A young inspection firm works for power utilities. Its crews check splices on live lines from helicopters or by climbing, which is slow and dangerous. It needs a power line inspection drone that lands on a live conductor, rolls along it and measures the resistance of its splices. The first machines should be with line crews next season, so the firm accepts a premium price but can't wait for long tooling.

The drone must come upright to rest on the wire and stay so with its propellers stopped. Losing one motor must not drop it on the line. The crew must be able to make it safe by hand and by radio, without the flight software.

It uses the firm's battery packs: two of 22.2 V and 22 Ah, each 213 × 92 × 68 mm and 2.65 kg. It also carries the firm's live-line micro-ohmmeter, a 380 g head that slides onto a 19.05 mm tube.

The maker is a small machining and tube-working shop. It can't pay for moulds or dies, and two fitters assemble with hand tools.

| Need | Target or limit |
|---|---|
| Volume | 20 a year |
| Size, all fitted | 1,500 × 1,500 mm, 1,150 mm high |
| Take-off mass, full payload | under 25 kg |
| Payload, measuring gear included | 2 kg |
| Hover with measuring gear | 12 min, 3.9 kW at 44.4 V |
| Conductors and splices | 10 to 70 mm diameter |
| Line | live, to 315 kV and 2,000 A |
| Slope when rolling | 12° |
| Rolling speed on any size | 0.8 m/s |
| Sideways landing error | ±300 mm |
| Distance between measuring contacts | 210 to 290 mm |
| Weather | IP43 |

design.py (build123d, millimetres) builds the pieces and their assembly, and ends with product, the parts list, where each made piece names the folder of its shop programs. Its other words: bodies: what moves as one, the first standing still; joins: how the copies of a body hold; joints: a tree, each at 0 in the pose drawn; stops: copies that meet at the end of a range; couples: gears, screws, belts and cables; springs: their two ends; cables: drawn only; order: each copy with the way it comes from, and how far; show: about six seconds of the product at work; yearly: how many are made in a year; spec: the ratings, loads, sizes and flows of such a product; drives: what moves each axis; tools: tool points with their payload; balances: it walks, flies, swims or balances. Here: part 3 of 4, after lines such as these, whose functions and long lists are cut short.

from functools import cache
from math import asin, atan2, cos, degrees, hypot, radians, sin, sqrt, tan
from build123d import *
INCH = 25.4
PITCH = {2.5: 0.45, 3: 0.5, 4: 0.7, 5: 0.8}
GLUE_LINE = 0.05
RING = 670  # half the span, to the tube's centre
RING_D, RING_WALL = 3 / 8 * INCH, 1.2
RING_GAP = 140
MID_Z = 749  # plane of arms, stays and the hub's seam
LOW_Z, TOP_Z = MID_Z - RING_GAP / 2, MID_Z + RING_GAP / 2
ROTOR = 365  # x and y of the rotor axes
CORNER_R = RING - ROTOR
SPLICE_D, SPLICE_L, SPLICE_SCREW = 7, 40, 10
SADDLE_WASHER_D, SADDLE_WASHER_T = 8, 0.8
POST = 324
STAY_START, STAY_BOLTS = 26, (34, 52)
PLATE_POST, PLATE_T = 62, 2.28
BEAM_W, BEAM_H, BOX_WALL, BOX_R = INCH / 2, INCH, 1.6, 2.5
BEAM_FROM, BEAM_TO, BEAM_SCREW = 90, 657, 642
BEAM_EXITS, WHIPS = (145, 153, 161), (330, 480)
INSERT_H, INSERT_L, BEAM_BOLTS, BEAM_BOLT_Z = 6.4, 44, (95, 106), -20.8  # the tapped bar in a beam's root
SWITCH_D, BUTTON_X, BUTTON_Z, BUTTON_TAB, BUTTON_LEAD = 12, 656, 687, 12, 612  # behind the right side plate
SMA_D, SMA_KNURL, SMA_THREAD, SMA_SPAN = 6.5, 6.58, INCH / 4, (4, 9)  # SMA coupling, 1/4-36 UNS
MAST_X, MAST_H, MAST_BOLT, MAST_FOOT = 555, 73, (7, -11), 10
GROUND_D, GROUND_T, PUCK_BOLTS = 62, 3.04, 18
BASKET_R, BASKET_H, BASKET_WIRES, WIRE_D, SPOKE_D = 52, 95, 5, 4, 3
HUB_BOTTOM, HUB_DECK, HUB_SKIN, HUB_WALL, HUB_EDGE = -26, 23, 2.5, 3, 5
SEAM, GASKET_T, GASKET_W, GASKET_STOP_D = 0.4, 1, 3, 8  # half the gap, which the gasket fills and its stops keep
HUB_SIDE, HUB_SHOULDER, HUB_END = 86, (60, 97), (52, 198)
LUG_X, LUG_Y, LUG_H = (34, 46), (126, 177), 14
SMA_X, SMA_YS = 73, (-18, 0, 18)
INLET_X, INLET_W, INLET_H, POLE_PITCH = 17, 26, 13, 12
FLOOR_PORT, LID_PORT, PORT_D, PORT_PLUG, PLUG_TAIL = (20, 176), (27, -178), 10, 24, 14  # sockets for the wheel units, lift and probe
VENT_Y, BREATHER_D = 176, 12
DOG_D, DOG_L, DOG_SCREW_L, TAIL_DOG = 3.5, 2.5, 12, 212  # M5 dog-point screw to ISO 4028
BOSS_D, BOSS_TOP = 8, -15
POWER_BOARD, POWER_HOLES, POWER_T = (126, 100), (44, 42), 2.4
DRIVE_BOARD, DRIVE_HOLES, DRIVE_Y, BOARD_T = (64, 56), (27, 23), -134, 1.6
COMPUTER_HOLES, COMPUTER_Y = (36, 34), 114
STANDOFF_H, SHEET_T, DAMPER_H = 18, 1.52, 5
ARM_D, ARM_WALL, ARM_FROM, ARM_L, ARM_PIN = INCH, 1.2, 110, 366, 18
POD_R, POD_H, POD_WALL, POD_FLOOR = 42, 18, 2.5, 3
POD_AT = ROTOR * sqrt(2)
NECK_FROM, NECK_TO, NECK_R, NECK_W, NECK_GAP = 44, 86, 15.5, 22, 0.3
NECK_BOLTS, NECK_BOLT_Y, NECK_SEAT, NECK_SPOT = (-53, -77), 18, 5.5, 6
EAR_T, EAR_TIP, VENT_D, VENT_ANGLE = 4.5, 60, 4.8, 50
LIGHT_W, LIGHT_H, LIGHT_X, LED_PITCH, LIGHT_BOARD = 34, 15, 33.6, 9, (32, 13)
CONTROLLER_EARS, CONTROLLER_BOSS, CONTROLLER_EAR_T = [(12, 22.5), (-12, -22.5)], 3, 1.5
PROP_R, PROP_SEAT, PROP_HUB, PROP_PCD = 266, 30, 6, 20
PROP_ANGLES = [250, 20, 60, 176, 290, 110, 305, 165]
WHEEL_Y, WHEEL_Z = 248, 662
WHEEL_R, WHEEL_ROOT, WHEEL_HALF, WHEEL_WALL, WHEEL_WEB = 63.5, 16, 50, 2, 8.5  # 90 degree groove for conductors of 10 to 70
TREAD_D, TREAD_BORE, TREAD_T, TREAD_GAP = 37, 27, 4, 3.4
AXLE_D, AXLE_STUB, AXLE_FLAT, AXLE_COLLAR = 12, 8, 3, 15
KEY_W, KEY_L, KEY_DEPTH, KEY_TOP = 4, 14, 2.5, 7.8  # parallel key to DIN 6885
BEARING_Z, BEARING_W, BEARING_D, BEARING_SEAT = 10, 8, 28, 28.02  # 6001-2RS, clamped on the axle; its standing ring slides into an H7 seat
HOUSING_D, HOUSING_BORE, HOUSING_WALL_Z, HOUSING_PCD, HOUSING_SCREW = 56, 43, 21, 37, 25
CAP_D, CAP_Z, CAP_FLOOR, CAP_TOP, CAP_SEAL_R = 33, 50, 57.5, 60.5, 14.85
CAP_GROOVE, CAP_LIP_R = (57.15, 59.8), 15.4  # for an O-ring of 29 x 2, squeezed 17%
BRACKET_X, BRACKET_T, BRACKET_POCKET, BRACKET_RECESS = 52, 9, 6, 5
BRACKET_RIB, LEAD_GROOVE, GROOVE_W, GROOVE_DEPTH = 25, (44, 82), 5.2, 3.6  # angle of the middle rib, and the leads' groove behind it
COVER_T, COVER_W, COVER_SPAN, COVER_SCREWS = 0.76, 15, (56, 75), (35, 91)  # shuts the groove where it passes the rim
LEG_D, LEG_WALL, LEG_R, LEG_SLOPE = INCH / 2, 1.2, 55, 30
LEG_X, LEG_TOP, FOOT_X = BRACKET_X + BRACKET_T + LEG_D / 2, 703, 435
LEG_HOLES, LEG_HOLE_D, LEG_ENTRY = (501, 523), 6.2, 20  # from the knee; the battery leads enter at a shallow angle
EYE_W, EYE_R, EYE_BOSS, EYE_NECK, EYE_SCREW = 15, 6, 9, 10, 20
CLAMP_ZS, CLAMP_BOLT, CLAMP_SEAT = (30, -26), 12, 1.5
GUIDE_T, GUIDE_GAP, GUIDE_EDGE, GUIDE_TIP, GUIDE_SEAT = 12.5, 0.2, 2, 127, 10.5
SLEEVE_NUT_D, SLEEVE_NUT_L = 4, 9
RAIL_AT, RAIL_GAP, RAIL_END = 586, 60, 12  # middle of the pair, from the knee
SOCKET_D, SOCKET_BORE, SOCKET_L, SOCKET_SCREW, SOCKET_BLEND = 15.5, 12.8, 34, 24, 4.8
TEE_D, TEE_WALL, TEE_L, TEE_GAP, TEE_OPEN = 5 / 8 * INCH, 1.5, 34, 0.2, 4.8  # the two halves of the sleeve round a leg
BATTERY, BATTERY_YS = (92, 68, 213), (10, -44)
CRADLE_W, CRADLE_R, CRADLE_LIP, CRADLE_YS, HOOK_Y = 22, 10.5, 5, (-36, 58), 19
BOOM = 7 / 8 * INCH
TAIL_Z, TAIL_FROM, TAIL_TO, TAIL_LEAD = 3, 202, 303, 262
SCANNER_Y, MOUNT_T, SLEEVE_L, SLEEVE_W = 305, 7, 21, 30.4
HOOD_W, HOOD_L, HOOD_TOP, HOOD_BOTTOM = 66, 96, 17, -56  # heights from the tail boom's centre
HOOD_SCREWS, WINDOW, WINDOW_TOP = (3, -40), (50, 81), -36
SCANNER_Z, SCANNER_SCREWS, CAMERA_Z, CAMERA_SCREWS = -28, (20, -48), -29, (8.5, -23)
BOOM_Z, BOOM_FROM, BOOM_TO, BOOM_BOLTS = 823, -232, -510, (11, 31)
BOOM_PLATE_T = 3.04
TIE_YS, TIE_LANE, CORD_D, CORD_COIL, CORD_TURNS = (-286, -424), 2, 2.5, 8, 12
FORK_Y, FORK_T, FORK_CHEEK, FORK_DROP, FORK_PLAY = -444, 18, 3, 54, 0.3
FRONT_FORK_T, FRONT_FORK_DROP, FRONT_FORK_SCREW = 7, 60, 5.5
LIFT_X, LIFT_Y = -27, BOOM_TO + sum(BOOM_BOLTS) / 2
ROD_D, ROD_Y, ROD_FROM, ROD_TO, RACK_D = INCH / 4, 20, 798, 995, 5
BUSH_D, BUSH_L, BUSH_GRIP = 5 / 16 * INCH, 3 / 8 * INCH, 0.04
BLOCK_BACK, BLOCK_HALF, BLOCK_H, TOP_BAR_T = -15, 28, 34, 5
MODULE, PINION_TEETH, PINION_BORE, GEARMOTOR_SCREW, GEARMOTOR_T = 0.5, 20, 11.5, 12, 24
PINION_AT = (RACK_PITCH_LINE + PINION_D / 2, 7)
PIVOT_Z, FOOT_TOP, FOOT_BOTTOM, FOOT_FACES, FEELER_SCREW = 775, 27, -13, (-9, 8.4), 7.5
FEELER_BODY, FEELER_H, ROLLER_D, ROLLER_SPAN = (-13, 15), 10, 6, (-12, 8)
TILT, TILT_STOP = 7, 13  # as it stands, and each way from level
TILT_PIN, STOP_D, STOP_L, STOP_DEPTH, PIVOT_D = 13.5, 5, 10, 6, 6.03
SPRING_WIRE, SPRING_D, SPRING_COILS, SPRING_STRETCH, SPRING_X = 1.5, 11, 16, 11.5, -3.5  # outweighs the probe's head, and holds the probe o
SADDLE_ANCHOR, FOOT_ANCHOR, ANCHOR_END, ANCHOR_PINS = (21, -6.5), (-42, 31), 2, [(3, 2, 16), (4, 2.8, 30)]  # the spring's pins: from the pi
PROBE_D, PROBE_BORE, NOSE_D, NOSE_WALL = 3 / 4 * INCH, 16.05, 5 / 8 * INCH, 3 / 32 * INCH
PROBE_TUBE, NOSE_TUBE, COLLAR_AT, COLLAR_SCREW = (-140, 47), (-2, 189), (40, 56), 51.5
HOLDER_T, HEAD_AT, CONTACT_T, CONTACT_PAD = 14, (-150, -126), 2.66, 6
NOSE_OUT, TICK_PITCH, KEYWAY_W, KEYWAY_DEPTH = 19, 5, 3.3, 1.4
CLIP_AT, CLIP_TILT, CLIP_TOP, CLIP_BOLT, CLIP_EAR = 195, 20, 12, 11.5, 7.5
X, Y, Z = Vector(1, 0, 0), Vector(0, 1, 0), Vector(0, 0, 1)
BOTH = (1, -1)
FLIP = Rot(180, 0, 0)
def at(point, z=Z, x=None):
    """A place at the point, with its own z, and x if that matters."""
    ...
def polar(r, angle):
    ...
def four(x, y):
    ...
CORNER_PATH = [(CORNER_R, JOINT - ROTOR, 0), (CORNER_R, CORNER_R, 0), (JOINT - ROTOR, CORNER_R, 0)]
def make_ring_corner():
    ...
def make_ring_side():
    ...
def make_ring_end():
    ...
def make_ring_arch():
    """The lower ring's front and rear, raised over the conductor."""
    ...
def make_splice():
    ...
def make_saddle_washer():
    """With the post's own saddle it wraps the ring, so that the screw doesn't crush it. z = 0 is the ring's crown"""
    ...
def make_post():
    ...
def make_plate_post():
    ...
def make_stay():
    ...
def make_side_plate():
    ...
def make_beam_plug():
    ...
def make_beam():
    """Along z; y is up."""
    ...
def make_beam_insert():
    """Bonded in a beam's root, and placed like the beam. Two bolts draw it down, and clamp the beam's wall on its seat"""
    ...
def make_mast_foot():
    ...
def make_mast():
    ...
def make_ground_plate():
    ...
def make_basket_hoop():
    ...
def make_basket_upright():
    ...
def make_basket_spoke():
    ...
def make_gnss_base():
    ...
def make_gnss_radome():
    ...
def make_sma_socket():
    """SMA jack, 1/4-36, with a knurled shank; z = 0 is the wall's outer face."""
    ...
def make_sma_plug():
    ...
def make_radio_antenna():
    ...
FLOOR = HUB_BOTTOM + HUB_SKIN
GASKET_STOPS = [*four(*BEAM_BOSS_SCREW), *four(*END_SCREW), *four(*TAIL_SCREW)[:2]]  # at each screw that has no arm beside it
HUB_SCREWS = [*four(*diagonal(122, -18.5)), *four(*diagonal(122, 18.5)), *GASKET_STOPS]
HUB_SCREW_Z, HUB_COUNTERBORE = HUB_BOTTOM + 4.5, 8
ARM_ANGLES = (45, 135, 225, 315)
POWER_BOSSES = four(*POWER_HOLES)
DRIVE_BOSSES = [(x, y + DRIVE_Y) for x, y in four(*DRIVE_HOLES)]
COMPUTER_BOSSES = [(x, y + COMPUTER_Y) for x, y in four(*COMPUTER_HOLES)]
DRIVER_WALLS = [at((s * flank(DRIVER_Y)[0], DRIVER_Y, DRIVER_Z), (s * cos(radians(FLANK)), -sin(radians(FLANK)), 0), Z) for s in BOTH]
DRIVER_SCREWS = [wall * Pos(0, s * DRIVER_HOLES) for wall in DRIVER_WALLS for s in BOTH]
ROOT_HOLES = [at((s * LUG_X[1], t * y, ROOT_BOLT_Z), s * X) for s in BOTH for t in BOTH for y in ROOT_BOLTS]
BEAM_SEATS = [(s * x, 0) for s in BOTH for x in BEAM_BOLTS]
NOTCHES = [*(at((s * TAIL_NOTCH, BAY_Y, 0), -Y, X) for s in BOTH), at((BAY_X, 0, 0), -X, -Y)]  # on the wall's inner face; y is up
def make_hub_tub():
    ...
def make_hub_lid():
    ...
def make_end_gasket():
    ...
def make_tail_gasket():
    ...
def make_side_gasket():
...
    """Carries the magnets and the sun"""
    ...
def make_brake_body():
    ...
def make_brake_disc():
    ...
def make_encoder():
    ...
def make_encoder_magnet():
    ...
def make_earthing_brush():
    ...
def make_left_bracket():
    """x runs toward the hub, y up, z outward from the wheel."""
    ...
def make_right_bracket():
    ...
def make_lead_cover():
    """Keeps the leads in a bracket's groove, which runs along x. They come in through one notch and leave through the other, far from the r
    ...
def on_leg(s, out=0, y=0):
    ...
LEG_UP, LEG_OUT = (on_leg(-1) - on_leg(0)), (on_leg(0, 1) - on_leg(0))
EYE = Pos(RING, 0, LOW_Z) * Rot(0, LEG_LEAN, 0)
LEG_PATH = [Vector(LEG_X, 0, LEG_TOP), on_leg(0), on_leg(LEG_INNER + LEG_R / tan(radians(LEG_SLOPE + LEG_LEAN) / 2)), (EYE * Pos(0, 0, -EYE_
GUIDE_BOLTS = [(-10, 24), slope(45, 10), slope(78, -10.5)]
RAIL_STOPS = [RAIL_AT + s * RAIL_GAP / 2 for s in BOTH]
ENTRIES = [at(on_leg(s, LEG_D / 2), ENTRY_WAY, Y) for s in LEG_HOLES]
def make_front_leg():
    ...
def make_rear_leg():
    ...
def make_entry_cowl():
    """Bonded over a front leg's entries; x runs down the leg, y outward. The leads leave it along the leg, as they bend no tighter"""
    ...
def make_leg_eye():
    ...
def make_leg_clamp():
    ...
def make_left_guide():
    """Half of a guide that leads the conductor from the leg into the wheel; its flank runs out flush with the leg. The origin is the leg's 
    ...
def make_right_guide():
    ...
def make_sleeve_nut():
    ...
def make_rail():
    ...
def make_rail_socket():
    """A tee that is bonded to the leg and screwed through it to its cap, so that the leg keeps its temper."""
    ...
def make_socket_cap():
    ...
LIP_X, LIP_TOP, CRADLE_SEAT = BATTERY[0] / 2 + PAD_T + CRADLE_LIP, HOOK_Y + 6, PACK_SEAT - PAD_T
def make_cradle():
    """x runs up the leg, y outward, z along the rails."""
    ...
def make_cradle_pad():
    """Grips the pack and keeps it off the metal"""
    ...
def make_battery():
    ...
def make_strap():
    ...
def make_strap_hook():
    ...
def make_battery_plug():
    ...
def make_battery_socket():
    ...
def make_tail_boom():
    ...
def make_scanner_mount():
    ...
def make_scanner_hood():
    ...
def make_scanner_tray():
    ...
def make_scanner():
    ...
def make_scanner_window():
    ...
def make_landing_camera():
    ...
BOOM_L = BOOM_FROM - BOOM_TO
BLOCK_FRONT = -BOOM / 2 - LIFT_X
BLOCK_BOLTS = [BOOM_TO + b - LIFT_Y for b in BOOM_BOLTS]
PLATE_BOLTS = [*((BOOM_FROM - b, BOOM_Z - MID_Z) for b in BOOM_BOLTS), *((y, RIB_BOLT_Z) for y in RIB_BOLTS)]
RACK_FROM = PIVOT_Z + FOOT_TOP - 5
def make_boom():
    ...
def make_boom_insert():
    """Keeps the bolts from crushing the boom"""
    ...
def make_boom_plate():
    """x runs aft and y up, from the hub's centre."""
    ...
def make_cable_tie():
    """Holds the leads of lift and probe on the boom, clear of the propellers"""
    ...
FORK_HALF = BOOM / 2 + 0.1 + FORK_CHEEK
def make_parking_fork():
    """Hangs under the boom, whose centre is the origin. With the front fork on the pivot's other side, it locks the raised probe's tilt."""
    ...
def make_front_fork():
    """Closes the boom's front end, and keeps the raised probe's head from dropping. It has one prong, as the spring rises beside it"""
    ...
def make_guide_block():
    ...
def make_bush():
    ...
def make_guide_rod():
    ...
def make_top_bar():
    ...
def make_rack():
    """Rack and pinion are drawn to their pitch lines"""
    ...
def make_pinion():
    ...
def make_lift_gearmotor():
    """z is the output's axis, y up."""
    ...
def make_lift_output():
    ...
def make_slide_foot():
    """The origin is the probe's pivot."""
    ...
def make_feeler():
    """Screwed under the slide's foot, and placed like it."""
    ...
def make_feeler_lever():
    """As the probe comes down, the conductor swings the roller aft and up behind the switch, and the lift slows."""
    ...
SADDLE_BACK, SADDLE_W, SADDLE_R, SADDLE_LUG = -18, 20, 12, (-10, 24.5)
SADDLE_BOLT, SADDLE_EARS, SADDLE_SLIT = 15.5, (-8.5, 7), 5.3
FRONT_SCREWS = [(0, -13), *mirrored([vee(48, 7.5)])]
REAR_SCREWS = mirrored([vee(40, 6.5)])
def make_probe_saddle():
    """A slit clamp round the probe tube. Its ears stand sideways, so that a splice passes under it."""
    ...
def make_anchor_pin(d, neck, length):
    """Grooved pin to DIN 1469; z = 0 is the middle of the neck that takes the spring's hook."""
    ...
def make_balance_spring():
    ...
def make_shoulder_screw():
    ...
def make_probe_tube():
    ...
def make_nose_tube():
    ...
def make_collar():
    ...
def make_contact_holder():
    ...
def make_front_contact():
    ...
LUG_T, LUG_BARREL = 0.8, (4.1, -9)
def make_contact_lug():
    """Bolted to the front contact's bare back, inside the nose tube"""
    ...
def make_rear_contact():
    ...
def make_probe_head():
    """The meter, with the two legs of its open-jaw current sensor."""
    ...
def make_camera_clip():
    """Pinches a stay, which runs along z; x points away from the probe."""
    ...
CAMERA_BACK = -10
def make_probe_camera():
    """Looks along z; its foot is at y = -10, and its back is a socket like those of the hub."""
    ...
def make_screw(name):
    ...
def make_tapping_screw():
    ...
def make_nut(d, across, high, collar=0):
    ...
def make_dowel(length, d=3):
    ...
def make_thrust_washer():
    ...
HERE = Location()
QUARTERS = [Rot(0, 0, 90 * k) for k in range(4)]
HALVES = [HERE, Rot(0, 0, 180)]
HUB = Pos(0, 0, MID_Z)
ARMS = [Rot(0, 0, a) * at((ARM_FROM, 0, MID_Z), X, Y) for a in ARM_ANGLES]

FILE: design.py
PODS = [Rot(0, 0, a) * Pos(POD_AT, 0, MID_Z) for a in ARM_ANGLES]  # rear +x, rear -x, front -x, front +x
POD_HALVES = [pod * side for pod in PODS for side in (HERE, FLIP)]  # upper, lower
MOTORS = [half * Pos(0, 0, POD_H) for half in POD_HALVES]
BELLS = [Pos(m.position) * Rot(0, 0, a) * (FLIP if k % 2 else HERE) for k, (m, a) in enumerate(zip(MOTORS, PROP_ANGLES))]
RIGHT_HANDED = [0, 3, 4, 7]  # these turn anticlockwise, seen from above
LEFT_HANDED = [1, 2, 5, 6]
LIGHTS = [pod * at((LIGHT_X, 0, 0), X, Y) for pod in PODS]
STAYS = [half * EAR for half in POD_HALVES]
POSTS = [stay * Pos(CORNER_R, 0) for stay in STAYS]
CORNERS = [q * Pos(ROTOR, ROTOR, z) for q in QUARTERS for z in (LOW_Z, TOP_Z)]
SPLICES = [c * end for c in CORNERS for end in (at(CORNER_PATH[0], Y, Z), at(CORNER_PATH[-1], X, Z))]
PLATE_POSTS = [h * Pos(RING, s * PLATE_POST, MID_Z) for h in HALVES for s in BOTH]
RING_SIDES = [h * at((RING, 0, z), Y, Z) for h in HALVES for z in (LOW_Z, TOP_Z)]
POST_SEATS = [place * at((0, 0, s * (RING_GAP + RING_D) / 2), s * Z, X) for place in POSTS + PLATE_POSTS for s in BOTH]
BEAMS = [h * at((0, 0, MID_Z), X, Y) for h in HALVES]
MASTS = [h * Pos(MAST_X, 0, MID_Z + BEAM_H / 2) for h in HALVES]
BASKETS = [mast * Pos(0, 0, MAST_H - GROUND_T / 2) for mast in MASTS]
PUCKS = [mast * Pos(0, 0, MAST_H) for mast in MASTS]
WIRES = [basket * Rot(0, 0, 360 / BASKET_WIRES * k) for basket in BASKETS for k in range(BASKET_WIRES)]
WHIP_SOCKETS = [h * at((x, 0, MID_Z - BEAM_H / 2), -Z, X) for h in HALVES for x in WHIPS]
HUB_SOCKETS = [h * HUB * at((SMA_X, y, HUB_BOTTOM), -Z, X) for h in HALVES for y in SMA_YS]
PORTS = [*(HUB * at((x, y, HUB_BOTTOM), -Z, X) for x, y in four(*FLOOR_PORT)), *(HUB * Pos(s * LID_PORT[0], LID_PORT[1], HUB_DECK) for s in BOTH)]
BUTTON = at((BUTTON_X, 0, BUTTON_Z), -Z, X)
BUTTON_PLUG = BUTTON * at((0, 0, BUTTON_BACK), -Z, -X)
DECK_Z = BOSS_TOP + POWER_T + STANDOFF_H
DECK_TOP = DECK_Z + SHEET_T
WHEELS = [h * at((0, WHEEL_Y, WHEEL_Z), -X, -Y) for h in HALVES]  # rear, front; the drive is on their +z side, the brake on the other
WHEEL_SIDES = [wheel * side for wheel in WHEELS for side in (HERE, FLIP)]
BRAKES = WHEEL_SIDES[1::2]
RIBS = [side * Pos(0, 0, BRACKET_X) * Rot(0, 0, BOTH[n % 2] * BRACKET_RIB) for n, side in enumerate(WHEEL_SIDES)]  # on the brackets' inner faces; x runs along the groove
GROOVE_EXIT = (ROOT_FOOT - PORT_PLUG) / sin(radians(BRACKET_RIB)), 0, GROOVE_DEPTH / 2  # level with the plug's lead
WHEEL_PLUGS = [at(PORTS[port].position, -Z, ((rib * Pos(GROOVE_EXIT)).position - PORTS[port].position).project_to_plane(Plane.XY)) for port, rib in zip((1, 0, 3, 2), RIBS)]
LEGS = [h * Pos(0, s * WHEEL_Y) for h in HALVES for s in BOTH]  # rear +x, front +x, front -x, rear -x
CLAMPS = [leg * Pos(LEG_X, 0, WHEEL_Z + z) for leg in LEGS for z in CLAMP_ZS]
GUIDES = [leg * at(on_leg(0), -Y, X) for leg in LEGS]
SOCKETS = [h * at(on_leg(r, 0, s * WHEEL_Y), -s * Y, s * LEG_UP) for h in HALVES for s in BOTH for r in RAIL_STOPS]
PACKS = [Pos(0, y) * h * at(on_leg(RAIL_AT), Y, LEG_UP) for h, y in zip(HALVES, BATTERY_YS)]
CRADLES = [Pos(0, y) * pack for pack in PACKS for y in CRADLE_YS]
HOOKS = [cradle * at((s * LIP_X, HOOK_Y, 0), s * X, -s * Z) for cradle in CRADLES for s in BOTH]
SIDES = [Vector(s, 1, 1) for s in BOTH]  # mirror the +x side

def sided(point, side):
    return Vector(point.X * side.X, point.Y, point.Z)


PLUG_ENDS = [(on_leg(558, 70, -128), on_leg(562, 52, -190)), (on_leg(562, 48, -200), on_leg(584, 42, -260))]
PLUGS = [at(sided(a, s), sided(b - a, s), sided(b - a, s).cross(sided(LEG_OUT, s))) for (a, b), s in zip(PLUG_ENDS, SIDES)]
TAIL = at((0, 0, MID_Z + TAIL_Z), Y, -X)
SCANNER = TAIL * Pos(0, 0, SCANNER_Y)
BOOM_AT = at((0, BOOM_FROM, BOOM_Z), -Y, X)
BLOCK = Pos(LIFT_X, LIFT_Y, BOOM_Z)
FORK, FRONT_FORK = (at((0, y, BOOM_Z), -Y, X) for y in (FORK_Y, BOOM_TO))
GEARMOTOR = BLOCK * at((BLOCK_BACK, *PINION_AT), X, Y)
FOOT = Pos(LIFT_X, LIFT_Y, PIVOT_Z)
PROBE = Pos(0, LIFT_Y, PIVOT_Z) * Rot(90 + TILT, 0, 0)
ANCHORS = [PROBE * at((SPRING_X, *SADDLE_ANCHOR), X), FOOT * at((SPRING_X - LIFT_X, *FOOT_ANCHOR), X)]
SPRING_ENDS = [anchor.position for anchor in ANCHORS]
SPRING_L = (SPRING_ENDS[1] - SPRING_ENDS[0]).length
CLIP = at((POST, -ROTOR - CLIP_AT, MID_Z), -Y, X)
STAY_CAMERA = CLIP * Rot(0, 0, CLIP_TILT) * at((0, CLIP_TOP + 10, 0), -X, Z)
CAMERA_PLUG = STAY_CAMERA * at((0, 0, CAMERA_BACK), -Z)

AT = {
    "Hub tub": [HUB],
    "Hub lid": [HUB],
    "Hub screw": [HUB * at((x, y, HUB_SCREW_Z), -Z) for x, y in HUB_SCREWS],
    "End gasket": [HUB * Pos(0, 0, -GASKET_T / 2)],
    "Tail gasket": [HUB * Pos(0, 0, -GASKET_T / 2)],
    "Gasket stop": [HUB * Pos(x, y, -SEAM) for x, y in GASKET_STOPS],
    "Side gasket": [h * HUB * Pos(0, 0, -GASKET_T / 2) for h in HALVES],
    "Arm dowel": [HUB * Pos(*polar(ARM_FROM + ARM_PIN, a), -ARM_D / 2 - 5.5) for a in ARM_ANGLES],
    "Dog screw": [HUB * Pos(0, TAIL_DOG, TAIL_Z - BOOM / 2)],
    "Beam bolt": [HUB * at((x, y, BEAM_BOLT_Z), -Z) for x, y in BEAM_SEATS],
    "Panel socket": PORTS,
    "Socket nut": [port * at((0, 0, -HUB_SKIN), -Z) for port in PORTS],
    "Lead plug": [*PORTS[4:], CAMERA_PLUG],
    "Angled plug": [*WHEEL_PLUGS, BUTTON_PLUG],
    "Breather": [HUB * Pos(0, VENT_Y, HUB_DECK)],
    "Breather nut": [HUB * at((0, VENT_Y, HUB_DECK - HUB_SKIN), -Z)],
    "Cable sleeve": [*(beam * at((0, -BEAM_H / 2, x), -Y) for beam in BEAMS for x in BEAM_EXITS), BEAMS[0] * at((0, -BEAM_H / 2, BUTTON_LEAD), -Y),
                     TAIL * at((0, -BOOM / 2, TAIL_LEAD), -Y), PODS[3] * Rot(0, 0, -VENT_ANGLE) * at((POD_R, 0, 0), X)],
    "Notch sleeve": [HUB * notch for notch in NOTCHES],
    "Housing sleeve": WHEELS,
    "Twin sleeve": BRAKES,
    "Button tab": [Pos(BUTTON.position)],
    "Arming button": [BUTTON],
    "Button nut": [BUTTON * at((0, 0, -PLATE_T), -Z)],
    "Battery inlet": [HUB * Pos(s * INLET_X, -HUB_END[1], -SEAM - INLET_H) for s in BOTH],
    "SMA socket": HUB_SOCKETS + WHIP_SOCKETS,
    "SMA plug": HUB_SOCKETS,
    "Antenna plug": WHIP_SOCKETS,
    "Radio antenna": WHIP_SOCKETS,
    "Power board": [HUB * Pos(0, 0, BOSS_TOP)],
    "Drive board": [HUB * Pos(0, DRIVE_Y, BOSS_TOP)],
    "Computer": [HUB * Pos(0, COMPUTER_Y, BOSS_TOP)],
    "Data radio": [HUB * Pos(0, -78, FLOOR)],
    "Wheel driver": [HUB * wall * Pos(0, 0, -HUB_WALL) for wall in DRIVER_WALLS],
    "Driver screw": [HUB * place for place in DRIVER_SCREWS],
    "Standoff": [HUB * Pos(x, y, BOSS_TOP + POWER_T) for x, y in POWER_BOSSES],
    "Avionics deck": [HUB * Pos(0, 0, DECK_Z)],
    "Board screw": [HUB * Pos(x, y, z) for z, holes in ((BOSS_TOP + BOARD_T, DRIVE_BOSSES), (BOSS_TOP + 2, COMPUTER_BOSSES), (DECK_TOP, POWER_BOSSES)) for x, y in holes],
    "Damper": [HUB * Pos(x, y, DECK_TOP) for x, y in four(17, 21)],
    "Autopilot": [HUB * Pos(0, 0, DECK_TOP + DAMPER_H)],
    "GNSS receiver": [HUB * Pos(38, 0, DECK_TOP)],
    "Control receiver": [HUB * Pos(-38, 0, DECK_TOP)],
    "Arm": ARMS,
    "Arm seal": [arm * Pos(0, 0, 2) for arm in ARMS[:3]],
    "Camera arm seal": [ARMS[3] * Pos(0, 0, 2)],
    "Pod half": POD_HALVES,
    "Pod dowel": [half * Pos(POD_PIN_X, 0, NECK_R - 6) for half in POD_HALVES],
    "Neck screw": [half * Pos(x, -NECK_BOLT_Y, NECK_SEAT) for half in POD_HALVES for x in NECK_BOLTS],
    "Ear screw": [stay * Pos(s, 0, EAR_TOP) for stay in STAYS for s in STAY_BOLTS],
    "Light bezel": LIGHTS,
    "Light board": [light * Pos(0, 0, -BOARD_T - GLUE_LINE) for light in LIGHTS],
    "Green lamp": [LIGHTS[k] * Pos(x, 0, -GLUE_LINE) for k in (0, 3) for x in LED_XS],
    "Red lamp": [LIGHTS[k] * Pos(x, 0, -GLUE_LINE) for k in (1, 2) for x in LED_XS],
    "Speed controller": [half * Pos(0, 0, POD_H - POD_FLOOR) for half in POD_HALVES],
    "Controller screw": [half * at((x, y, POD_H - POD_FLOOR - CONTROLLER_BOSS - CONTROLLER_EAR_T), -Z) for half in POD_HALVES for x, y in CONTROLLER_EARS],
    "Motor base": MOTORS,
    "Motor stator": MOTORS,
    "Motor bearing": [motor * Pos(0, 0, z) for motor in MOTORS for z in (2, 16)],
    "Motor bell": BELLS,
    "Motor screw": [motor * at((x, y, -POD_FLOOR), -Z) for motor in MOTORS for x, y in MOTOR_SCREWS],
    "Right-hand propeller": [BELLS[k] * Pos(0, 0, PROP_SEAT + PROP_HUB / 2) for k in RIGHT_HANDED],
    "Left-hand propeller": [BELLS[k] * Pos(0, 0, PROP_SEAT + PROP_HUB / 2) for k in LEFT_HANDED],
    "Propeller plate": [bell * Pos(0, 0, PROP_SEAT + PROP_HUB) for bell in BELLS],
    "Propeller screw": [bell * Pos(x, y, PROP_SEAT + PROP_HUB + SHEET_T) for bell in BELLS for x, y in PROP_SCREWS],
    "Ring corner": CORNERS,
    "Ring side": RING_SIDES,
    "Ring end": [h * at((0, RING, TOP_Z), X) for h in HALVES],
    "Ring arch": [h * at((0, RING, LOW_Z), -Y, X) for h in HALVES],
    "Splice": SPLICES,
    "Splice screw": [splice * Rot(0, 0, 180 * (splice.position.Z < MID_Z)) * at((RING_D / 2, 0, SPLICE_SCREW), X) for splice in SPLICES],
    "Post": POSTS,
    "Plate post": PLATE_POSTS,
    "Saddle washer": POST_SEATS,
    "Post screw": [seat * Pos(0, 0, SADDLE_WASHER_T) for seat in POST_SEATS],
    "Stay": [stay * at((0, 0, 0), X, Y) for stay in STAYS],
    "Stay screw": [place * at((RING_D / 2, 0, 0), X) for place in POSTS],
    "Side plate": [beam * Pos(0, 0, RING - PLATE_T / 2) for beam in BEAMS],
    "Beam plug": [beam * Pos(0, 0, RING - PLATE_T / 2) * FLIP for beam in BEAMS],
    "Beam": BEAMS,
    "Beam insert": BEAMS,
    "Beam screw": [h * at((BEAM_SCREW, -s * BEAM_W / 2, MID_Z), -s * Y) for h, s in zip(HALVES, BOTH)],
    "Mast foot": MASTS,
    "Mast bolt": [mast * at((MAST_BOLT[0], -MAST_FOOT, MAST_BOLT[1]), -Y) for mast in MASTS],
    "Mast": MASTS,
    "Ground plate": [puck * Pos(0, 0, -GROUND_T) for puck in PUCKS],
    "Basket hoop": [basket * Pos(0, 0, z) for basket in BASKETS for z in (0, BASKET_H)],
    "Basket upright": [wire * Pos(BASKET_R, 0) for wire in WIRES],
    "Basket spoke": [wire * at((0, 0, 0), X) for wire in WIRES],
    "GNSS base": PUCKS,
    "GNSS radome": PUCKS,
    "GNSS screw": [puck * at((0, s * PUCK_BOLTS, -GROUND_T), -Z) for puck in PUCKS for s in BOTH],
    "Wheel cone": WHEEL_SIDES,
    "Tread ring": [wheel * Pos(0, 0, -TREAD_T / 2) for wheel in WHEELS],
    "Axle": WHEELS,
    "Key": [wheel * at((AXLE_D / 2 - KEY_DEPTH, 0, 0), X, Z) for wheel in WHEELS],
    "Shim": [place for a, b in zip(WHEELS, BRAKES) for place in (a * Pos(0, 0, WHEEL_WEB), b * Pos(0, 0, WHEEL_WEB), b * Pos(0, 0, BEARING_TOP))],
    "Axle nut": [side * Pos(0, 0, BEARING_TOP + SHIM_T) for side in BRAKES],
    "Axle bearing inner": [side * Pos(0, 0, BEARING_Z) for side in WHEEL_SIDES],
    "Axle bearing outer": [side * Pos(0, 0, BEARING_Z) for side in WHEEL_SIDES],
    "Wheel housing": WHEEL_SIDES,
    "Wheel cap": WHEEL_SIDES,
    "Cap seal": [side * Pos(0, 0, sum(CAP_GROOVE) / 2) for side in WHEEL_SIDES],
    "Unit screw": [side * at((x, y, BEARING_TOP), -Z) for side in WHEEL_SIDES for x, y in UNIT_SCREWS],
    "Reducer case": WHEELS,
    "Reducer bearing": WHEELS,
    "Reducer carrier": [wheel * Rot(0, 0, -90) for wheel in WHEELS],
    "Reducer sun": WHEELS,
    "Wheel stator": WHEELS,
    "Wheel rotor": WHEELS,
    "Rotor shaft": WHEELS,
    "Rotor bearing inner": [wheel * Pos(0, 0, CAP_Z + 1) for wheel in WHEELS],
    "Rotor bearing outer": [wheel * Pos(0, 0, CAP_Z + 1) for wheel in WHEELS],
    "Brake body": BRAKES,
    "Brake disc": [side * Rot(0, 0, -90) for side in BRAKES],
    "Encoder": BRAKES,
    "Encoder magnet": [side * Pos(0, 0, -AXLE_ENDS[0]) for side in BRAKES],
    "Earthing brush": [side * Pos(*BRUSH_AT) for side in BRAKES],
    "Left bracket": [wheel * Pos(0, 0, BRACKET_X) for wheel in WHEELS],
    "Right bracket": [side * Pos(0, 0, BRACKET_X) for side in BRAKES],
    "Lead cover": [rib * (FLIP if n % 2 else Pos(0, 0, -COVER_T)) for n, rib in enumerate(RIBS)],
    "Cover screw": [rib * at((r, 0, -COVER_T), -Z) for rib in RIBS for r in COVER_SCREWS],
    "Housing screw": [side * Pos(0, s * HOUSING_SCREW, BRACKET_X + BRACKET_T) for side in WHEEL_SIDES for s in BOTH],
    "Bracket bolt": [HUB * place * Pos(0, 0, BRACKET_X + BRACKET_T - BRACKET_RECESS - LUG_X[1]) for place in ROOT_HOLES],
    "Front leg": LEGS[1:3],
    "Rear leg": LEGS[::3],
    "Leg bush": [leg * Pos(LEG_PATH[0]) for leg in LEGS[1:3]],
    "Leg cap": [leg * Pos(LEG_PATH[0]) for leg in LEGS[::3]],
    "Entry cowl": [leg * at(on_leg(LEG_HOLES[1]), -Y, -LEG_UP) for leg in LEGS[1:3]],
    "Long leg grommet": [leg * ENTRIES[0] for leg in LEGS[1:3]],
    "Leg grommet": [leg * ENTRIES[1] for leg in LEGS[1:3]],
    "Leg eye": [leg * EYE for leg in LEGS],
    "Eye set screw": [leg * EYE * at((-RING_D / 2 - 4, 0, 0), -X) for leg in LEGS],
    "Eye screw": [leg * EYE * at((LEG_D / 2, 0, -EYE_SCREW), X) for leg in LEGS],
    "Leg clamp": CLAMPS,
    "Clamp screw": [clamp * at((CLAMP_SEAT, s * CLAMP_BOLT, 0), X) for clamp in CLAMPS for s in BOTH],
    "Left guide": GUIDES,
    "Right guide": GUIDES,
    "Guide bolt": [guide * Pos(x, y, GUIDE_SEAT) for guide in GUIDES for x, y in GUIDE_BOLTS],
    "Guide nut": [guide * at((x, y, -GUIDE_SEAT), -Z) for guide in GUIDES for x, y in GUIDE_BOLTS],
    "Rail": [h * at(on_leg(r), Y, LEG_UP) for h in HALVES for r in RAIL_STOPS],
    "Rail socket": SOCKETS,
    "Socket cap": SOCKETS,
    "Socket screw": [socket * at((0, 0, -TEE_D / 2), -Z) for socket in SOCKETS],
    "Rail screw": [socket * at((0, SOCKET_D / 2, SOCKET_SCREW), Y) for socket in SOCKETS],
    "Rail nut": [socket * at((0, -SOCKET_D / 2, SOCKET_SCREW), -Y) for socket in SOCKETS],
    "Cradle": CRADLES,
    "Cradle pad": CRADLES,
    "Cradle set screw": [cradle * at((RAIL_GAP / 2, -LEG_D / 2 - 4, 0), -Y) for cradle in CRADLES],
    "Battery": [pack * (HERE if k else Rot(0, 180, 0)) for k, pack in enumerate(PACKS)],
    "Strap": CRADLES,
    "Strap hook": HOOKS,
    "Hook screw": [hook * Pos(0, 0, 1.5) for hook in HOOKS],
    "Battery plug": PLUGS,
    "Battery socket": PLUGS,
    "Tail boom": [TAIL],
    "Scanner mount": [SCANNER],
    "Sleeve set screw": [SCANNER * at((0, BOOM / 2 + 4, -SLEEVE_L / 2), Y)],
    "Scanner hood": [SCANNER],
    "Scanner tray": [SCANNER],
    "Hood screw": [SCANNER * at((s * HOOD_W / 2, y, MOUNT_T / 2), s * X) for s in BOTH for y in HOOD_SCREWS],
    "Scanner": [SCANNER * Pos(0, SCANNER_Z)],
    "Scanner window": [SCANNER * Pos(0, SCANNER_Z)],
    "Scanner screw": [SCANNER * at((s * SCANNER_SCREWS[0], SCANNER_SCREWS[1], 0), -Z) for s in BOTH],
    "Landing camera": [SCANNER * Pos(0, CAMERA_Z)],
    "Camera screw": [SCANNER * at((s * CAMERA_SCREWS[0], CAMERA_SCREWS[1], -20), -Z) for s in BOTH],
    "Boom": [BOOM_AT],
    "Boom insert": [BOOM_AT, BOOM_AT * Pos(0, 0, BOOM_L) * Rot(0, 180, 0)],
    "Boom plate": [HUB * at((x, 0, 0), X, Y) for x in (BOOM / 2, -BOOM / 2 - BOOM_PLATE_T)],
    "Boom bolt": [HUB * at((BOOM / 2 + BOOM_PLATE_T, y, z), X) for y, z in PLATE_BOLTS],
    "Boom nut": [HUB * at((-BOOM / 2 - BOOM_PLATE_T, y, z), -X) for y, z in PLATE_BOLTS],
    "Cable tie": [BOOM_AT * Pos(0, 0, BOOM_FROM - y) for y in TIE_YS],
    "Parking fork": [FORK],
    "Fork bolt": [FORK * at((-FORK_HALF, 0, 0), -X)],
    "Fork nut": [FORK * at((FORK_HALF, 0, 0), X)],
    "Front fork": [FRONT_FORK],
    "Front fork screw": [FRONT_FORK * Pos(0, s * FRONT_FORK_SCREW, FRONT_FORK_T) for s in BOTH],
    "Guide block": [BLOCK],
    "Block bolt": [BLOCK * at((BLOCK_FRONT + BOOM, y, 0), X) for y in BLOCK_BOLTS],
    "Bush": [BLOCK * at((0, s * ROD_Y, t * (BLOCK_H / 2 - BUSH_L)), t * Z) for s in BOTH for t in BOTH],
    "Lift gearmotor": [GEARMOTOR],
    "Lift output": [GEARMOTOR],
    "Gearmotor screw": [GEARMOTOR * at((s * GEARMOTOR_SCREW, 0, -GEARMOTOR_T), -Z) for s in BOTH],
    "Pinion": [GEARMOTOR],
    "Rack": [Pos(LIFT_X, LIFT_Y, RACK_FROM)],
    "Guide rod": [Pos(LIFT_X, LIFT_Y + s * ROD_Y, ROD_FROM) for s in BOTH],
    "Top bar": [Pos(LIFT_X, LIFT_Y, ROD_TO)],
    "Top screw": [Pos(LIFT_X, LIFT_Y + s * ROD_Y, ROD_TO + TOP_BAR_T) for s in BOTH],
    "Slide foot": [FOOT],
    "Foot screw": [FOOT * at((0, s * ROD_Y, FOOT_TOP - 12), -Z) for s in BOTH],
    "Feeler": [FOOT],
    "Feeler lever": [FOOT],
    "Feeler screw": [FOOT * at((0, s * FEELER_SCREW, FOOT_BOTTOM - FEELER_H), -Z) for s in BOTH],
    "Shoulder screw": [FOOT * at((FOOT_FACES[0], 0, 0), -X)],
    "Thrust washer": [FOOT * at((FOOT_FACES[1] + 0.05, 0, 0), X)],
    "Probe saddle": [PROBE],
    "Tilt pin": [PROBE * at((SADDLE_BACK + STOP_DEPTH, TILT_PIN, 0), -X)],
    "Saddle anchor": ANCHORS[:1],
    "Foot anchor": ANCHORS[1:],
    "Balance spring": [at(SPRING_ENDS[0], SPRING_ENDS[1] - SPRING_ENDS[0])],
    "Saddle screw": [PROBE * at((SADDLE_BOLT, SADDLE_EARS[1], 0), Y)],
    "Probe tube": [PROBE],
    "Nose tube": [PROBE],
    "Nose pin": [PROBE * at((0, NOSE_D / 2 - KEYWAY_DEPTH + 0.15, COLLAR_SCREW), Y)],
    "Collar": [PROBE],
    "Collar set screw": [PROBE * at((NOSE_D / 2 + 6, 0, COLLAR_SCREW), X)],
    "Contact holder": [PROBE * Pos(0, 0, NOSE_TUBE[1] - HOLDER_T)],
    "Front contact": [PROBE * Pos(0, 0, NOSE_TUBE[1])],
    "Contact lug": [PROBE * Pos(0, 0, NOSE_TUBE[1])],
    "Lug screw": [PROBE * Pos(0, 0, NOSE_TUBE[1] + CONTACT_T)],
    "Lug nut": [PROBE * Pos(0, 0, NOSE_TUBE[1] - LUG_T) * FLIP],
    "Tapping screw": [PROBE * Pos(x, y, NOSE_TUBE[1] + CONTACT_T) for x, y in FRONT_SCREWS],
    "Probe head": [PROBE],
    "Rear contact": [PROBE * Pos(0, 0, HEAD_AT[1] + CONTACT_PAD)],
    "Contact screw": [PROBE * Pos(x, y, HEAD_AT[1] + CONTACT_PAD + CONTACT_T) for x, y in REAR_SCREWS],
    "Camera clip": [CLIP],
    "Clip screw": [CLIP * at((CLIP_BOLT, CLIP_EAR, 0), Y)],
    "Clip nut": [CLIP * at((CLIP_BOLT, -CLIP_EAR, 0), -Y)],
    "Probe camera": [STAY_CAMERA],
}

SCREWS = {  # those without a lock nut go in with medium threadlocker
    "Hub screw": "ISO4762 M4x30", "Driver screw": "ISO7380 M3x8", "Board screw": "ISO7380 M3x8", "Neck screw": "ISO4762 M3x10", "Ear screw": "ISO7380 M3x18",
    "Motor screw": "ISO10642 M3x8", "Propeller screw": "ISO7380 M3x14", "Splice screw": "ISO7380 M3x12", "Post screw": "ISO7380 M3x18", "Stay screw": "ISO7380 M3x16",
    "Beam screw": "ISO7380 M4x12", "Mast bolt": "ISO7380 M3x20", "GNSS screw": "ISO7380 M3x8", "Unit screw": "ISO4762 M2.5x8", "Housing screw": "ISO10642 M3x16",
    "Bracket bolt": "ISO4762 M5x20", "Eye screw": "ISO7380 M3x12", "Clamp screw": "ISO4762 M4x16", "Guide bolt": "ISO7380 M3x18", "Rail screw": "ISO7380 M3x20",
    "Cradle set screw": "ISO4026 M4x4", "Hook screw": "ISO7380 M3x5", "Sleeve set screw": "ISO4026 M4x4", "Hood screw": "ISO7380 M3x6", "Scanner screw": "ISO7380 M3x12",
    "Camera screw": "ISO7380 M3x25", "Boom bolt": "ISO7380 M4x35", "Block bolt": "ISO7380 M4x30", "Gearmotor screw": "ISO7380 M3x30", "Top screw": "ISO7380 M3x10",
    "Foot screw": "ISO4762 M3x14", "Feeler screw": "ISO7380 M3x16", "Saddle screw": "ISO4762 M3x16", "Collar set screw": "ISO4026 M3x6", "Contact screw": "ISO7380 M3x8",
    "Clip screw": "ISO4762 M3x20", "Eye set screw": "ISO4026 M3x4", "Controller screw": "ISO7380 M3x6", "Lug screw": "ISO7380 M3x10", "Fork bolt": "ISO7380 M3x35",
    "Beam bolt": "ISO4762 M4x16", "Cover screw": "ISO7380 M3x5", "Socket screw": "ISO7380 M3x20", "Front fork screw": "ISO7380 M3x14",
}


def copies(name, piece=None):
    piece = piece or make_screw(SCREWS[name])
    return [place * piece for place in AT[name]]


if __name__ == "__main__":
    assembly = Compound(children=[
        *copies("Hub tub", make_hub_tub()),  # Hub tub
        *copies("Hub lid", make_hub_lid()),  # Hub lid
        *copies("Hub screw"),  # Hub screw
        *copies("End gasket", make_end_gasket()),  # End gasket
        *copies("Tail gasket", make_tail_gasket()),  # Tail gasket
        *copies("Side gasket", make_side_gasket()),  # Side gasket
        *copies("Gasket stop", make_gasket_stop()),  # Gasket stop
        *copies("Arm dowel", make_dowel(8)),  # Arm dowel
        *copies("Dog screw", make_dog_screw()),  # Dog screw
        *copies("Beam bolt"),  # Beam bolt
        *copies("Panel socket", make_panel_socket()),  # Panel socket
        *copies("Socket nut", make_nut(PORT_D, 12, 2)),  # Socket nut
        *copies("Lead plug", make_lead_plug()),  # Lead plug
        *copies("Angled plug", make_angled_plug()),  # Angled plug
        *copies("Breather", make_breather()),  # Breather
        *copies("Breather nut", make_nut(BREATHER_D, 18, 6)),  # Breather nut
        *copies("Cable sleeve", make_cable_sleeve()),  # Cable sleeve
        *copies("Notch sleeve", make_notch_sleeve()),  # Notch sleeve
        *copies("Housing sleeve", make_housing_sleeve()),  # Housing sleeve
        *copies("Twin sleeve", make_twin_sleeve()),  # Twin sleeve
        *copies("Button tab", make_button_tab()),  # Button tab
        *copies("Arming button", make_arming_button()),  # Arming button
        *copies("Button nut", make_nut(SWITCH_D, 14, 2)),  # Button nut
        *copies("Battery inlet", make_battery_inlet()),  # Battery inlet
        *copies("SMA socket", make_sma_socket()),  # SMA socket
        *copies("SMA plug", make_sma_plug()),  # SMA plug
        *copies("Antenna plug", make_sma_plug()),  # Antenna plug
        *copies("Radio antenna", make_radio_antenna()),  # Radio antenna
        *copies("Power board", make_power_board()),  # Power board
        *copies("Drive board", make_drive_board()),  # Drive board
        *copies("Computer", make_computer()),  # Computer
        *copies("Data radio", make_data_radio()),  # Data radio
        *copies("Wheel driver", make_wheel_driver()),  # Wheel driver
        *copies("Driver screw"),  # Driver screw
        *copies("Standoff", make_standoff()),  # Standoff
        *copies("Avionics deck", make_avionics_deck()),  # Avionics deck
        *copies("Board screw"),  # Board screw
        *copies("Damper", make_damper()),  # Damper
        *copies("Autopilot", make_autopilot()),  # Autopilot
        *copies("GNSS receiver", make_gnss_receiver()),  # GNSS receiver
        *copies("Control receiver", make_control_receiver()),  # Control receiver
        *copies("Arm", make_arm()),  # Arm
        *copies("Arm seal", make_arm_seal()),  # Arm seal
        *copies("Camera arm seal", make_camera_arm_seal()),  # Camera arm seal
        *copies("Pod half", make_pod_half()),  # Pod half
        *copies("Pod dowel", make_dowel(6)),  # Pod dowel
        *copies("Neck screw"),  # Neck screw
        *copies("Ear screw"),  # Ear screw
        *copies("Light bezel", make_light_bezel()),  # Light bezel
        *copies("Light board", make_light_board()),  # Light board
        *copies("Green lamp", make_led()),  # Green lamp
        *copies("Red lamp", make_led()),  # Red lamp
        *copies("Speed controller", make_speed_controller()),  # Speed controller
        *copies("Controller screw"),  # Controller screw
        *copies("Motor base", make_motor_base()),  # Motor base
        *copies("Motor stator", make_motor_stator()),  # Motor stator
        *copies("Motor bearing", make_motor_bearing()),  # Motor bearing
        *copies("Motor bell", make_motor_bell()),  # Motor bell
        *copies("Motor screw"),  # Motor screw
        *copies("Right-hand propeller", make_right_hand_propeller()),  # Right-hand propeller
        *copies("Left-hand propeller", make_left_hand_propeller()),  # Left-hand propeller
        *copies("Propeller plate", make_propeller_plate()),  # Propeller plate
        *copies("Propeller screw"),  # Propeller screw
        *copies("Ring corner", make_ring_corner()),  # Ring corner

        *copies("Ring side", make_ring_side()),  # Ring side
        *copies("Ring end", make_ring_end()),  # Ring end
        *copies("Ring arch", make_ring_arch()),  # Ring arch
        *copies("Splice", make_splice()),  # Splice
        *copies("Splice screw"),  # Splice screw
        *copies("Post", make_post()),  # Post
        *copies("Plate post", make_plate_post()),  # Plate post
        *copies("Saddle washer", make_saddle_washer()),  # Saddle washer
        *copies("Post screw"),  # Post screw
        *copies("Stay", make_stay()),  # Stay
        *copies("Stay screw"),  # Stay screw
        *copies("Side plate", make_side_plate()),  # Side plate
        *copies("Beam plug", make_beam_plug()),  # Beam plug
        *copies("Beam", make_beam()),  # Beam
        *copies("Beam insert", make_beam_insert()),  # Beam insert
        *copies("Beam screw"),  # Beam screw
        *copies("Mast foot", make_mast_foot()),  # Mast foot
        *copies("Mast bolt"),  # Mast bolt
        *copies("Mast", make_mast()),  # Mast
        *copies("Ground plate", make_ground_plate()),  # Ground plate
        *copies("Basket hoop", make_basket_hoop()),  # Basket hoop
        *copies("Basket upright", make_basket_upright()),  # Basket upright
        *copies("Basket spoke", make_basket_spoke()),  # Basket spoke
        *copies("GNSS base", make_gnss_base()),  # GNSS base
        *copies("GNSS radome", make_gnss_radome()),  # GNSS radome
        *copies("GNSS screw"),  # GNSS screw
        *copies("Wheel cone", make_wheel_cone()),  # Wheel cone
        *copies("Tread ring", make_tread_ring()),  # Tread ring
        *copies("Axle", make_axle()),  # Axle
        *copies("Key", make_key()),  # Key
        *copies("Shim", make_shim()),  # Shim
        *copies("Axle nut", make_nut(AXLE_D, 18, 6)),  # Axle nut
        *copies("Axle bearing inner", make_axle_bearing_inner()),  # Axle bearing inner
        *copies("Axle bearing outer", make_axle_bearing_outer()),  # Axle bearing outer
        *copies("Wheel housing", make_wheel_housing()),  # Wheel housing
        *copies("Wheel cap", make_wheel_cap()),  # Wheel cap
        *copies("Cap seal", make_cap_seal()),  # Cap seal
        *copies("Unit screw"),  # Unit screw
        *copies("Reducer case", make_reducer_case()),  # Reducer case
        *copies("Reducer bearing", make_reducer_bearing()),  # Reducer bearing
        *copies("Reducer carrier", make_reducer_carrier()),  # Reducer carrier
        *copies("Reducer sun", make_reducer_sun()),  # Reducer sun
        *copies("Wheel stator", make_wheel_stator()),  # Wheel stator
        *copies("Wheel rotor", make_wheel_rotor()),  # Wheel rotor
        *copies("Rotor shaft", make_rotor_shaft()),  # Rotor shaft
        *copies("Rotor bearing inner", make_rotor_bearing_inner()),  # Rotor bearing inner
        *copies("Rotor bearing outer", make_rotor_bearing_outer()),  # Rotor bearing outer
        *copies("Brake body", make_brake_body()),  # Brake body
        *copies("Brake disc", make_brake_disc()),  # Brake disc
        *copies("Encoder", make_encoder()),  # Encoder
        *copies("Encoder magnet", make_encoder_magnet()),  # Encoder magnet
        *copies("Earthing brush", make_earthing_brush()),  # Earthing brush
        *copies("Left bracket", make_left_bracket()),  # Left bracket
        *copies("Right bracket", make_right_bracket()),  # Right bracket
        *copies("Lead cover", make_lead_cover()),  # Lead cover
        *copies("Cover screw"),  # Cover screw
        *copies("Housing screw"),  # Housing screw
        *copies("Bracket bolt"),  # Bracket bolt
        *copies("Front leg", make_front_leg()),  # Front leg
        *copies("Rear leg", make_rear_leg()),  # Rear leg
        *copies("Leg bush", make_leg_bush()),  # Leg bush
        *copies("Leg cap", make_leg_cap()),  # Leg cap
        *copies("Entry cowl", make_entry_cowl()),  # Entry cowl
        *copies("Long leg grommet", make_long_leg_grommet()),  # Long leg grommet
        *copies("Leg grommet", make_leg_grommet()),  # Leg grommet
        *copies("Leg eye", make_leg_eye()),  # Leg eye
        *copies("Eye set screw"),  # Eye set screw
        *copies("Eye screw"),  # Eye screw
        *copies("Leg clamp", make_leg_clamp()),  # Leg clamp
        *copies("Clamp screw"),  # Clamp screw
        *copies("Left guide", make_left_guide()),  # Left guide
        *copies("Right guide", make_right_guide()),  # Right guide
        *copies("Guide bolt"),  # Guide bolt
        *copies("Guide nut", make_sleeve_nut()),  # Guide nut
        *copies("Rail", make_rail()),  # Rail
        *copies("Rail socket", make_rail_socket()),  # Rail socket
        *copies("Socket cap", make_socket_cap()),  # Socket cap
        *copies("Socket screw"),  # Socket screw
        *copies("Rail screw"),  # Rail screw
        *copies("Rail nut", make_nut(3, 5.5, 2.4, 1.6)),  # Rail nut
        *copies("Cradle", make_cradle()),  # Cradle
        *copies("Cradle pad", make_cradle_pad()),  # Cradle pad
        *copies("Cradle set screw"),  # Cradle set screw
        *copies("Battery", make_battery()),  # Battery
        *copies("Strap", make_strap()),  # Strap
        *copies("Strap hook", make_strap_hook()),  # Strap hook
        *copies("Hook screw"),  # Hook screw
        *copies("Battery plug", make_battery_plug()),  # Battery plug
        *copies("Battery socket", make_battery_socket()),  # Battery socket
        *copies("Tail boom", make_tail_boom()),  # Tail boom
        *copies("Scanner mount", make_scanner_mount()),  # Scanner mount
        *copies("Sleeve set screw"),  # Sleeve set screw
        *copies("Scanner hood", make_scanner_hood()),  # Scanner hood
        *copies("Scanner tray", make_scanner_tray()),  # Scanner tray
        *copies("Hood screw"),  # Hood screw
        *copies("Scanner", make_scanner()),  # Scanner
        *copies("Scanner window", make_scanner_window()),  # Scanner window
        *copies("Scanner screw"),  # Scanner screw
        *copies("Landing camera", make_landing_camera()),  # Landing camera
        *copies("Camera screw"),  # Camera screw
        *copies("Boom", make_boom()),  # Boom
        *copies("Boom insert", make_boom_insert()),  # Boom insert
        *copies("Boom plate", make_boom_plate()),  # Boom plate
        *copies("Boom bolt"),  # Boom bolt
        *copies("Boom nut", make_nut(4, 7, 3.2, 1.8)),  # Boom nut
        *copies("Cable tie", make_cable_tie()),  # Cable tie
        *copies("Parking fork", make_parking_fork()),  # Parking fork
        *copies("Fork bolt"),  # Fork bolt
        *copies("Fork nut", make_nut(3, 5.5, 2.4, 1.6)),  # Fork nut
        *copies("Front fork", make_front_fork()),  # Front fork
        *copies("Front fork screw"),  # Front fork screw
        *copies("Guide block", make_guide_block()),  # Guide block
        *copies("Block bolt"),  # Block bolt
        *copies("Bush", make_bush()),  # Bush
        *copies("Lift gearmotor", make_lift_gearmotor()),  # Lift gearmotor
        *copies("Lift output", make_lift_output()),  # Lift output
        *copies("Gearmotor screw"),  # Gearmotor screw
        *copies("Pinion", make_pinion()),  # Pinion
        *copies("Rack", make_rack()),  # Rack
        *copies("Guide rod", make_guide_rod()),  # Guide rod
        *copies("Top bar", make_top_bar()),  # Top bar
        *copies("Top screw"),  # Top screw
        *copies("Slide foot", make_slide_foot()),  # Slide foot
        *copies("Foot screw"),  # Foot screw
        *copies("Feeler", make_feeler()),  # Feeler
        *copies("Feeler lever", make_feeler_lever()),  # Feeler lever
        *copies("Feeler screw"),  # Feeler screw
        *copies("Shoulder screw", make_shoulder_screw()),  # Shoulder screw
        *copies("Thrust washer", make_thrust_washer()),  # Thrust washer
        *copies("Probe saddle", make_probe_saddle()),  # Probe saddle
        *copies("Tilt pin", make_dowel(STOP_L, STOP_D)),  # Tilt pin
        *copies("Saddle anchor", make_anchor_pin(*ANCHOR_PINS[0])),  # Saddle anchor
        *copies("Foot anchor", make_anchor_pin(*ANCHOR_PINS[1])),  # Foot anchor
        *copies("Balance spring", make_balance_spring()),  # Balance spring
        *copies("Saddle screw"),  # Saddle screw
        *copies("Probe tube", make_probe_tube()),  # Probe tube
        *copies("Nose tube", make_nose_tube()),  # Nose tube
        *copies("Nose pin", make_dowel(6)),  # Nose pin
        *copies("Collar", make_collar()),  # Collar
        *copies("Collar set screw"),  # Collar set screw
        *copies("Contact holder", make_contact_holder()),  # Contact holder
        *copies("Front contact", make_front_contact()),  # Front contact
        *copies("Contact lug", make_contact_lug()),  # Contact lug
        *copies("Lug screw"),  # Lug screw
        *copies("Lug nut", make_nut(3, 5.5, 2.4, 1.6)),  # Lug nut
        *copies("Tapping screw", make_tapping_screw()),  # Tapping screw
        *copies("Probe head", make_probe_head()),  # Probe head
        *copies("Rear contact", make_rear_contact()),  # Rear contact
        *copies("Contact screw"),  # Contact screw
        *copies("Camera clip", make_camera_clip()),  # Camera clip
        *copies("Clip screw"),  # Clip screw
        *copies("Clip nut", make_nut(3, 5.5, 2.4, 1.6)),  # Clip nut
        *copies("Probe camera", make_probe_camera()),  # Probe camera
    ])


# ---------------------------------------------------------------- product

T6, T4, SHEET, STAINLESS = "aluminium 6061-T6", "aluminium 6061-T4", "aluminium 5052-H32", "stainless steel 304"
MADE = {
    (T6, "aluminium"): ["Hub tub", "Hub lid", "Arm", "Pod half", "Ring corner", "Ring side", "Ring end", "Post", "Plate post", "Beam plug", "Beam",
                        "Mast foot", "Mast", "Basket hoop", "Basket upright", "Basket spoke", "Wheel cone", "Wheel housing", "Wheel cap", "Left bracket", "Right bracket",
                        "Front leg", "Rear leg", "Leg eye", "Leg clamp", "Rail", "Rail socket", "Cradle", "Tail boom", "Scanner mount", "Boom", "Boom insert", "Guide block",
                        "Top bar", "Slide foot", "Probe saddle", "Beam insert", "Socket cap", "Entry cowl"],
    ("aluminium 7075-T6", "aluminium"): ["Stay", "Splice", "Guide rod"],
    (T4, "aluminium"): ["Ring arch"],
    (T6, "#1560b0 paint"): ["Collar"],
    (SHEET, "aluminium"): ["Avionics deck", "Side plate", "Button tab", "Ground plate", "Propeller plate", "Scanner hood", "Scanner tray", "Boom plate"],
    ("stainless steel 303", "stainless steel"): ["Axle", "Rotor shaft"],
    (STAINLESS, "blackened steel"): ["Front contact", "Rear contact"],
    (STAINLESS, "stainless steel"): ["Balance spring", "Lead cover"],
    ("acetal (POM)", "black plastic"): ["Left guide", "Right guide"],
    ("phenolic laminate", "light grey plastic"): ["Probe tube", "Nose tube"],
    ("ASA", "black plastic"): ["Light bezel", "Camera clip", "Parking fork", "Front fork"],
    ("ASA", "#1560b0 plastic"): ["Contact holder"],
    ("silicone", "dark grey rubber"): ["End gasket", "Tail gasket", "Side gasket"],  # filled with nickel graphite, to conduct
    ("rubber EPDM", "dark grey rubber"): ["Tread ring", "Arm seal", "Camera arm seal"],  # conductive grade
    ("FR4", "green plastic"): ["Power board", "Drive board", "Light board"],
}
STANDARD = {"Arm dowel": "ISO2338 3x8", "Pod dowel": "ISO2338 3x6", "Tilt pin": "ISO2338 5x10", "Nose pin": "ISO2338 3x6", "Axle nut": "ISO4035 M12x1", "Breather nut": "ISO4035 M12x1",
            "Fork nut": "ISO10511 M3", "Boom nut": "ISO10511 M4", "Lug nut": "ISO10511 M3", "Tapping screw": "TAPPING 2.9x9.5", "Clip nut": "ISO10511 M3", "Rail nut": "ISO10511 M3",
            "Axle bearing inner": "BEARING 6001", "Axle bearing outer": "BEARING 6001", "Rotor bearing inner": "BEARING 685", "Rotor bearing outer": "BEARING 685",
            "Cap seal": "ORING 29x2", "Encoder magnet": "MAGNET 6x2.5"}


def unit(name, finish, grams, material="aluminium", threads=()):
    return {"bought": name, "finish": finish, "material": material, "grams": grams, **({"threads": list(threads)} if threads else {})}


def nuts(d, points, start, end):
    return [{"male": False, "d": d, "pitch": PITCH[d], "from": [x, y, start], "to": [x, y, end]} for x, y in points]


def fine(male, d, pitch, start, end):
    return [{"male": male, "d": d, "pitch": round(pitch, 3), "from": [0, 0, start], "to": [0, 0, end]}]


def stud(d, start, end):
    return fine(True, d, PITCH[d], start, end)


OUTRUNNER = "brushless outrunner motor 84 x 26, 44.4 V, 160 rpm/V, 1300 W"
REDUCER = "planetary reducer 10:1 with input bearing, 43 x 19, 4 N m"
FRAMELESS = "frameless brushless motor 43 x 13 with Hall sensors, 48 V, 80 W, 0.13 N m"
BRAKE = "permanent-magnet power-off brake 43 x 20, 12 V 8 W, 2.5 N m"
GEARMOTOR_NAME = "worm gearmotor with encoder in sealed case, 12 V 4 W, 80 rpm, 0.2 N m"
RACK_SET = "round rack 5 and pinion, module 0.5, 20 teeth"
GNSS = "multi-band GNSS antenna 60 x 26, 5 V"
LIDAR = "2D laser scanner 50 x 50 x 77, 270 degrees, 12 V 4 W"
STRAP = "rubberised battery strap 24 mm with cam buckle and two end loops"
WHIP = "circularly polarised radio antenna with SMA plug"
PACK_PLUG = "two-pole anti-spark plug and socket with 8 mm contacts, 150 A, 300 A for 10 s"
FEELER = "sealed limit switch with cranked roller lever and return spring, 53 degrees of travel"
ENTRY_SLEEVE = "silicone sleeve 6.3 x 4.8, cut to length"
PORT = "keyed circular connector M10, IP67, screened, 3 contacts of 10 A and 6 of 1 A"
BOUGHT = {
    "Motor base": unit(OUTRUNNER, "black paint", 50, threads=nuts(3, MOTOR_SCREWS, 0, 6)),
    "Motor stator": unit(OUTRUNNER, "copper", 115, "copper"),
    "Motor bearing": unit(OUTRUNNER, "steel", 6, "steel"),
    "Motor bell": unit(OUTRUNNER, "black paint", 95, threads=nuts(3, PROP_SCREWS, 23, PROP_SEAT)),
    "Right-hand propeller": unit("carbon propeller 21 x 7 inch, anticlockwise", "black plastic", 38, "carbon fibre"),
    "Left-hand propeller": unit("carbon propeller 21 x 7 inch, clockwise", "black plastic", 38, "carbon fibre"),
    "Speed controller": unit("brushless speed controller 12S 50 V, 40 A, CAN, isolated enable input without which its gate drivers have no supply, potted", "dark grey plastic", 32),
    "Green lamp": {"bought": "LED 5", "finish": "#18e070 plastic"},
    "Red lamp": {"bought": "LED 5", "finish": "#f03038 plastic"},
    "Battery": unit("lithium-polymer battery pack 6S 22.2 V 22 Ah 25C in a hard case, with protection circuit and thermistor", "black plastic", 2650, "plastic"),
    "Strap": unit(STRAP, "black rubber", 14, "rubber"),
    "Strap hook": unit(STRAP, "stainless steel", 2, "stainless steel"),
    "Battery plug": unit(PACK_PLUG, "#e8a820 plastic", 12, "PA6"),
    "Battery socket": unit(PACK_PLUG, "dark grey plastic", 18, "PA6"),
    "Battery inlet": unit("two-pole panel connector with its cable plug, 8 mm contacts, 150 A, 300 A for 10 s", "#e8a820 plastic", 26, "PA6"),
    "Panel socket": unit("panel socket of a " + PORT, "nickel", 5, "brass", fine(True, PORT_D, 0.75, 0, -7) + fine(True, PORT_D, 0.75, 2, 8)),
    "Socket nut": unit("panel nut M10 x 0.75", "nickel", 0.8, "brass", fine(False, PORT_D, 0.75, 0, 2)),
    "Lead plug": unit("cable plug of a " + PORT, "black plastic", 6, "brass", fine(False, PORT_D, 0.75, 3, 8)),
    "Angled plug": unit("angled cable plug of a " + PORT, "black plastic", 7, "brass", fine(False, PORT_D, 0.75, 3, 8)),
    "Breather": unit("pressure-equalising vent M12 x 1 with ePTFE membrane, IP67, 1600 ml/min at 70 mbar", "light grey plastic", 2, "PA6", fine(True, BREATHER_D, 1, 0, -10)),
    "Dog screw": unit("dog-point set screw ISO 4028 M5 x 12", "stainless steel", 1.2, "stainless steel", stud(5, 0, DOG_L - DOG_SCREW_L)),
    "Saddle washer": unit("saddle washer M3 for 3/8 inch tube", "aluminium", 0.15),
    "Guide nut": unit("button-head sleeve nut M3, 4 x 9", "stainless steel", 0.6, "stainless steel", nuts(3, [(0, 0)], -SLEEVE_NUT_L, -1)),
    "Cable sleeve": unit("push-in rubber grommet 5 x 3.4", "black rubber", 0.1, "rubber"),
    "Notch sleeve": unit("slit slide-in rubber grommet for a slot of 7 and a lead of 3.4", "black rubber", 0.2, "rubber"),
    "Housing sleeve": unit("slide-in rubber grommet for a slot of 4.8 and a lead of 3.4", "black rubber", 0.2, "rubber"),
    "Twin sleeve": unit("slide-in rubber grommet for a slot of 4.8 and two leads of 1.6", "black rubber", 0.2, "rubber"),
    "Leg grommet": unit(ENTRY_SLEEVE, "black rubber", 0.4, "silicone"),
    "Long leg grommet": unit(ENTRY_SLEEVE, "black rubber", 0.7, "silicone"),
    "Cradle pad": unit("self-adhesive EPDM strip 25 x 1.5", "black rubber", 5, "rubber"),
    "Cable tie": unit("cable tie 3.6 x 140", "black plastic", 0.5, "PA6"),
    "Leg bush": unit("push-on silicone cable bush for 1/2 inch tube", "black rubber", 0.3, "silicone"),
    "Leg cap": unit("push-in end cap for 1/2 inch tube", "black rubber", 0.6, "rubber"),
    "Arming button": unit("latching push button switch 12 mm, IP67, with two changeover contacts and a keyed socket M10", "stainless steel", 8, "stainless steel",
                          fine(True, SWITCH_D, 0.75, 0, BUTTON_BACK) + fine(True, PORT_D, 0.75, BUTTON_BACK - 2, BUTTON_BACK - 8)),
    "Button nut": unit("panel nut M12 x 0.75", "stainless steel", 1, "stainless steel", fine(False, SWITCH_D, 0.75, 0, 2)),
    "SMA socket": unit("SMA press-in bulkhead jack", "brass", 3, "brass", fine(True, SMA_THREAD, INCH / 36, 2, SMA_SPAN[1])),
    "SMA plug": unit("SMA cable plug", "brass", 3, "brass", fine(False, SMA_THREAD, INCH / 36, *SMA_SPAN)),
    "Antenna plug": unit(WHIP, "brass", 3, "brass", fine(False, SMA_THREAD, INCH / 36, *SMA_SPAN)),
    "Radio antenna": unit(WHIP, "black plastic", 10, "plastic"),
    "GNSS base": unit(GNSS, "white paint", 50, threads=nuts(3, [(0, s * PUCK_BOLTS) for s in BOTH], 0, 7)),
    "GNSS radome": unit(GNSS, "black plastic", 25, "plastic"),
    "Autopilot": unit("autopilot with three inertial units and barometer, on its carrier with two supply inputs, 5 V 3 W", "dark grey plastic", 60),
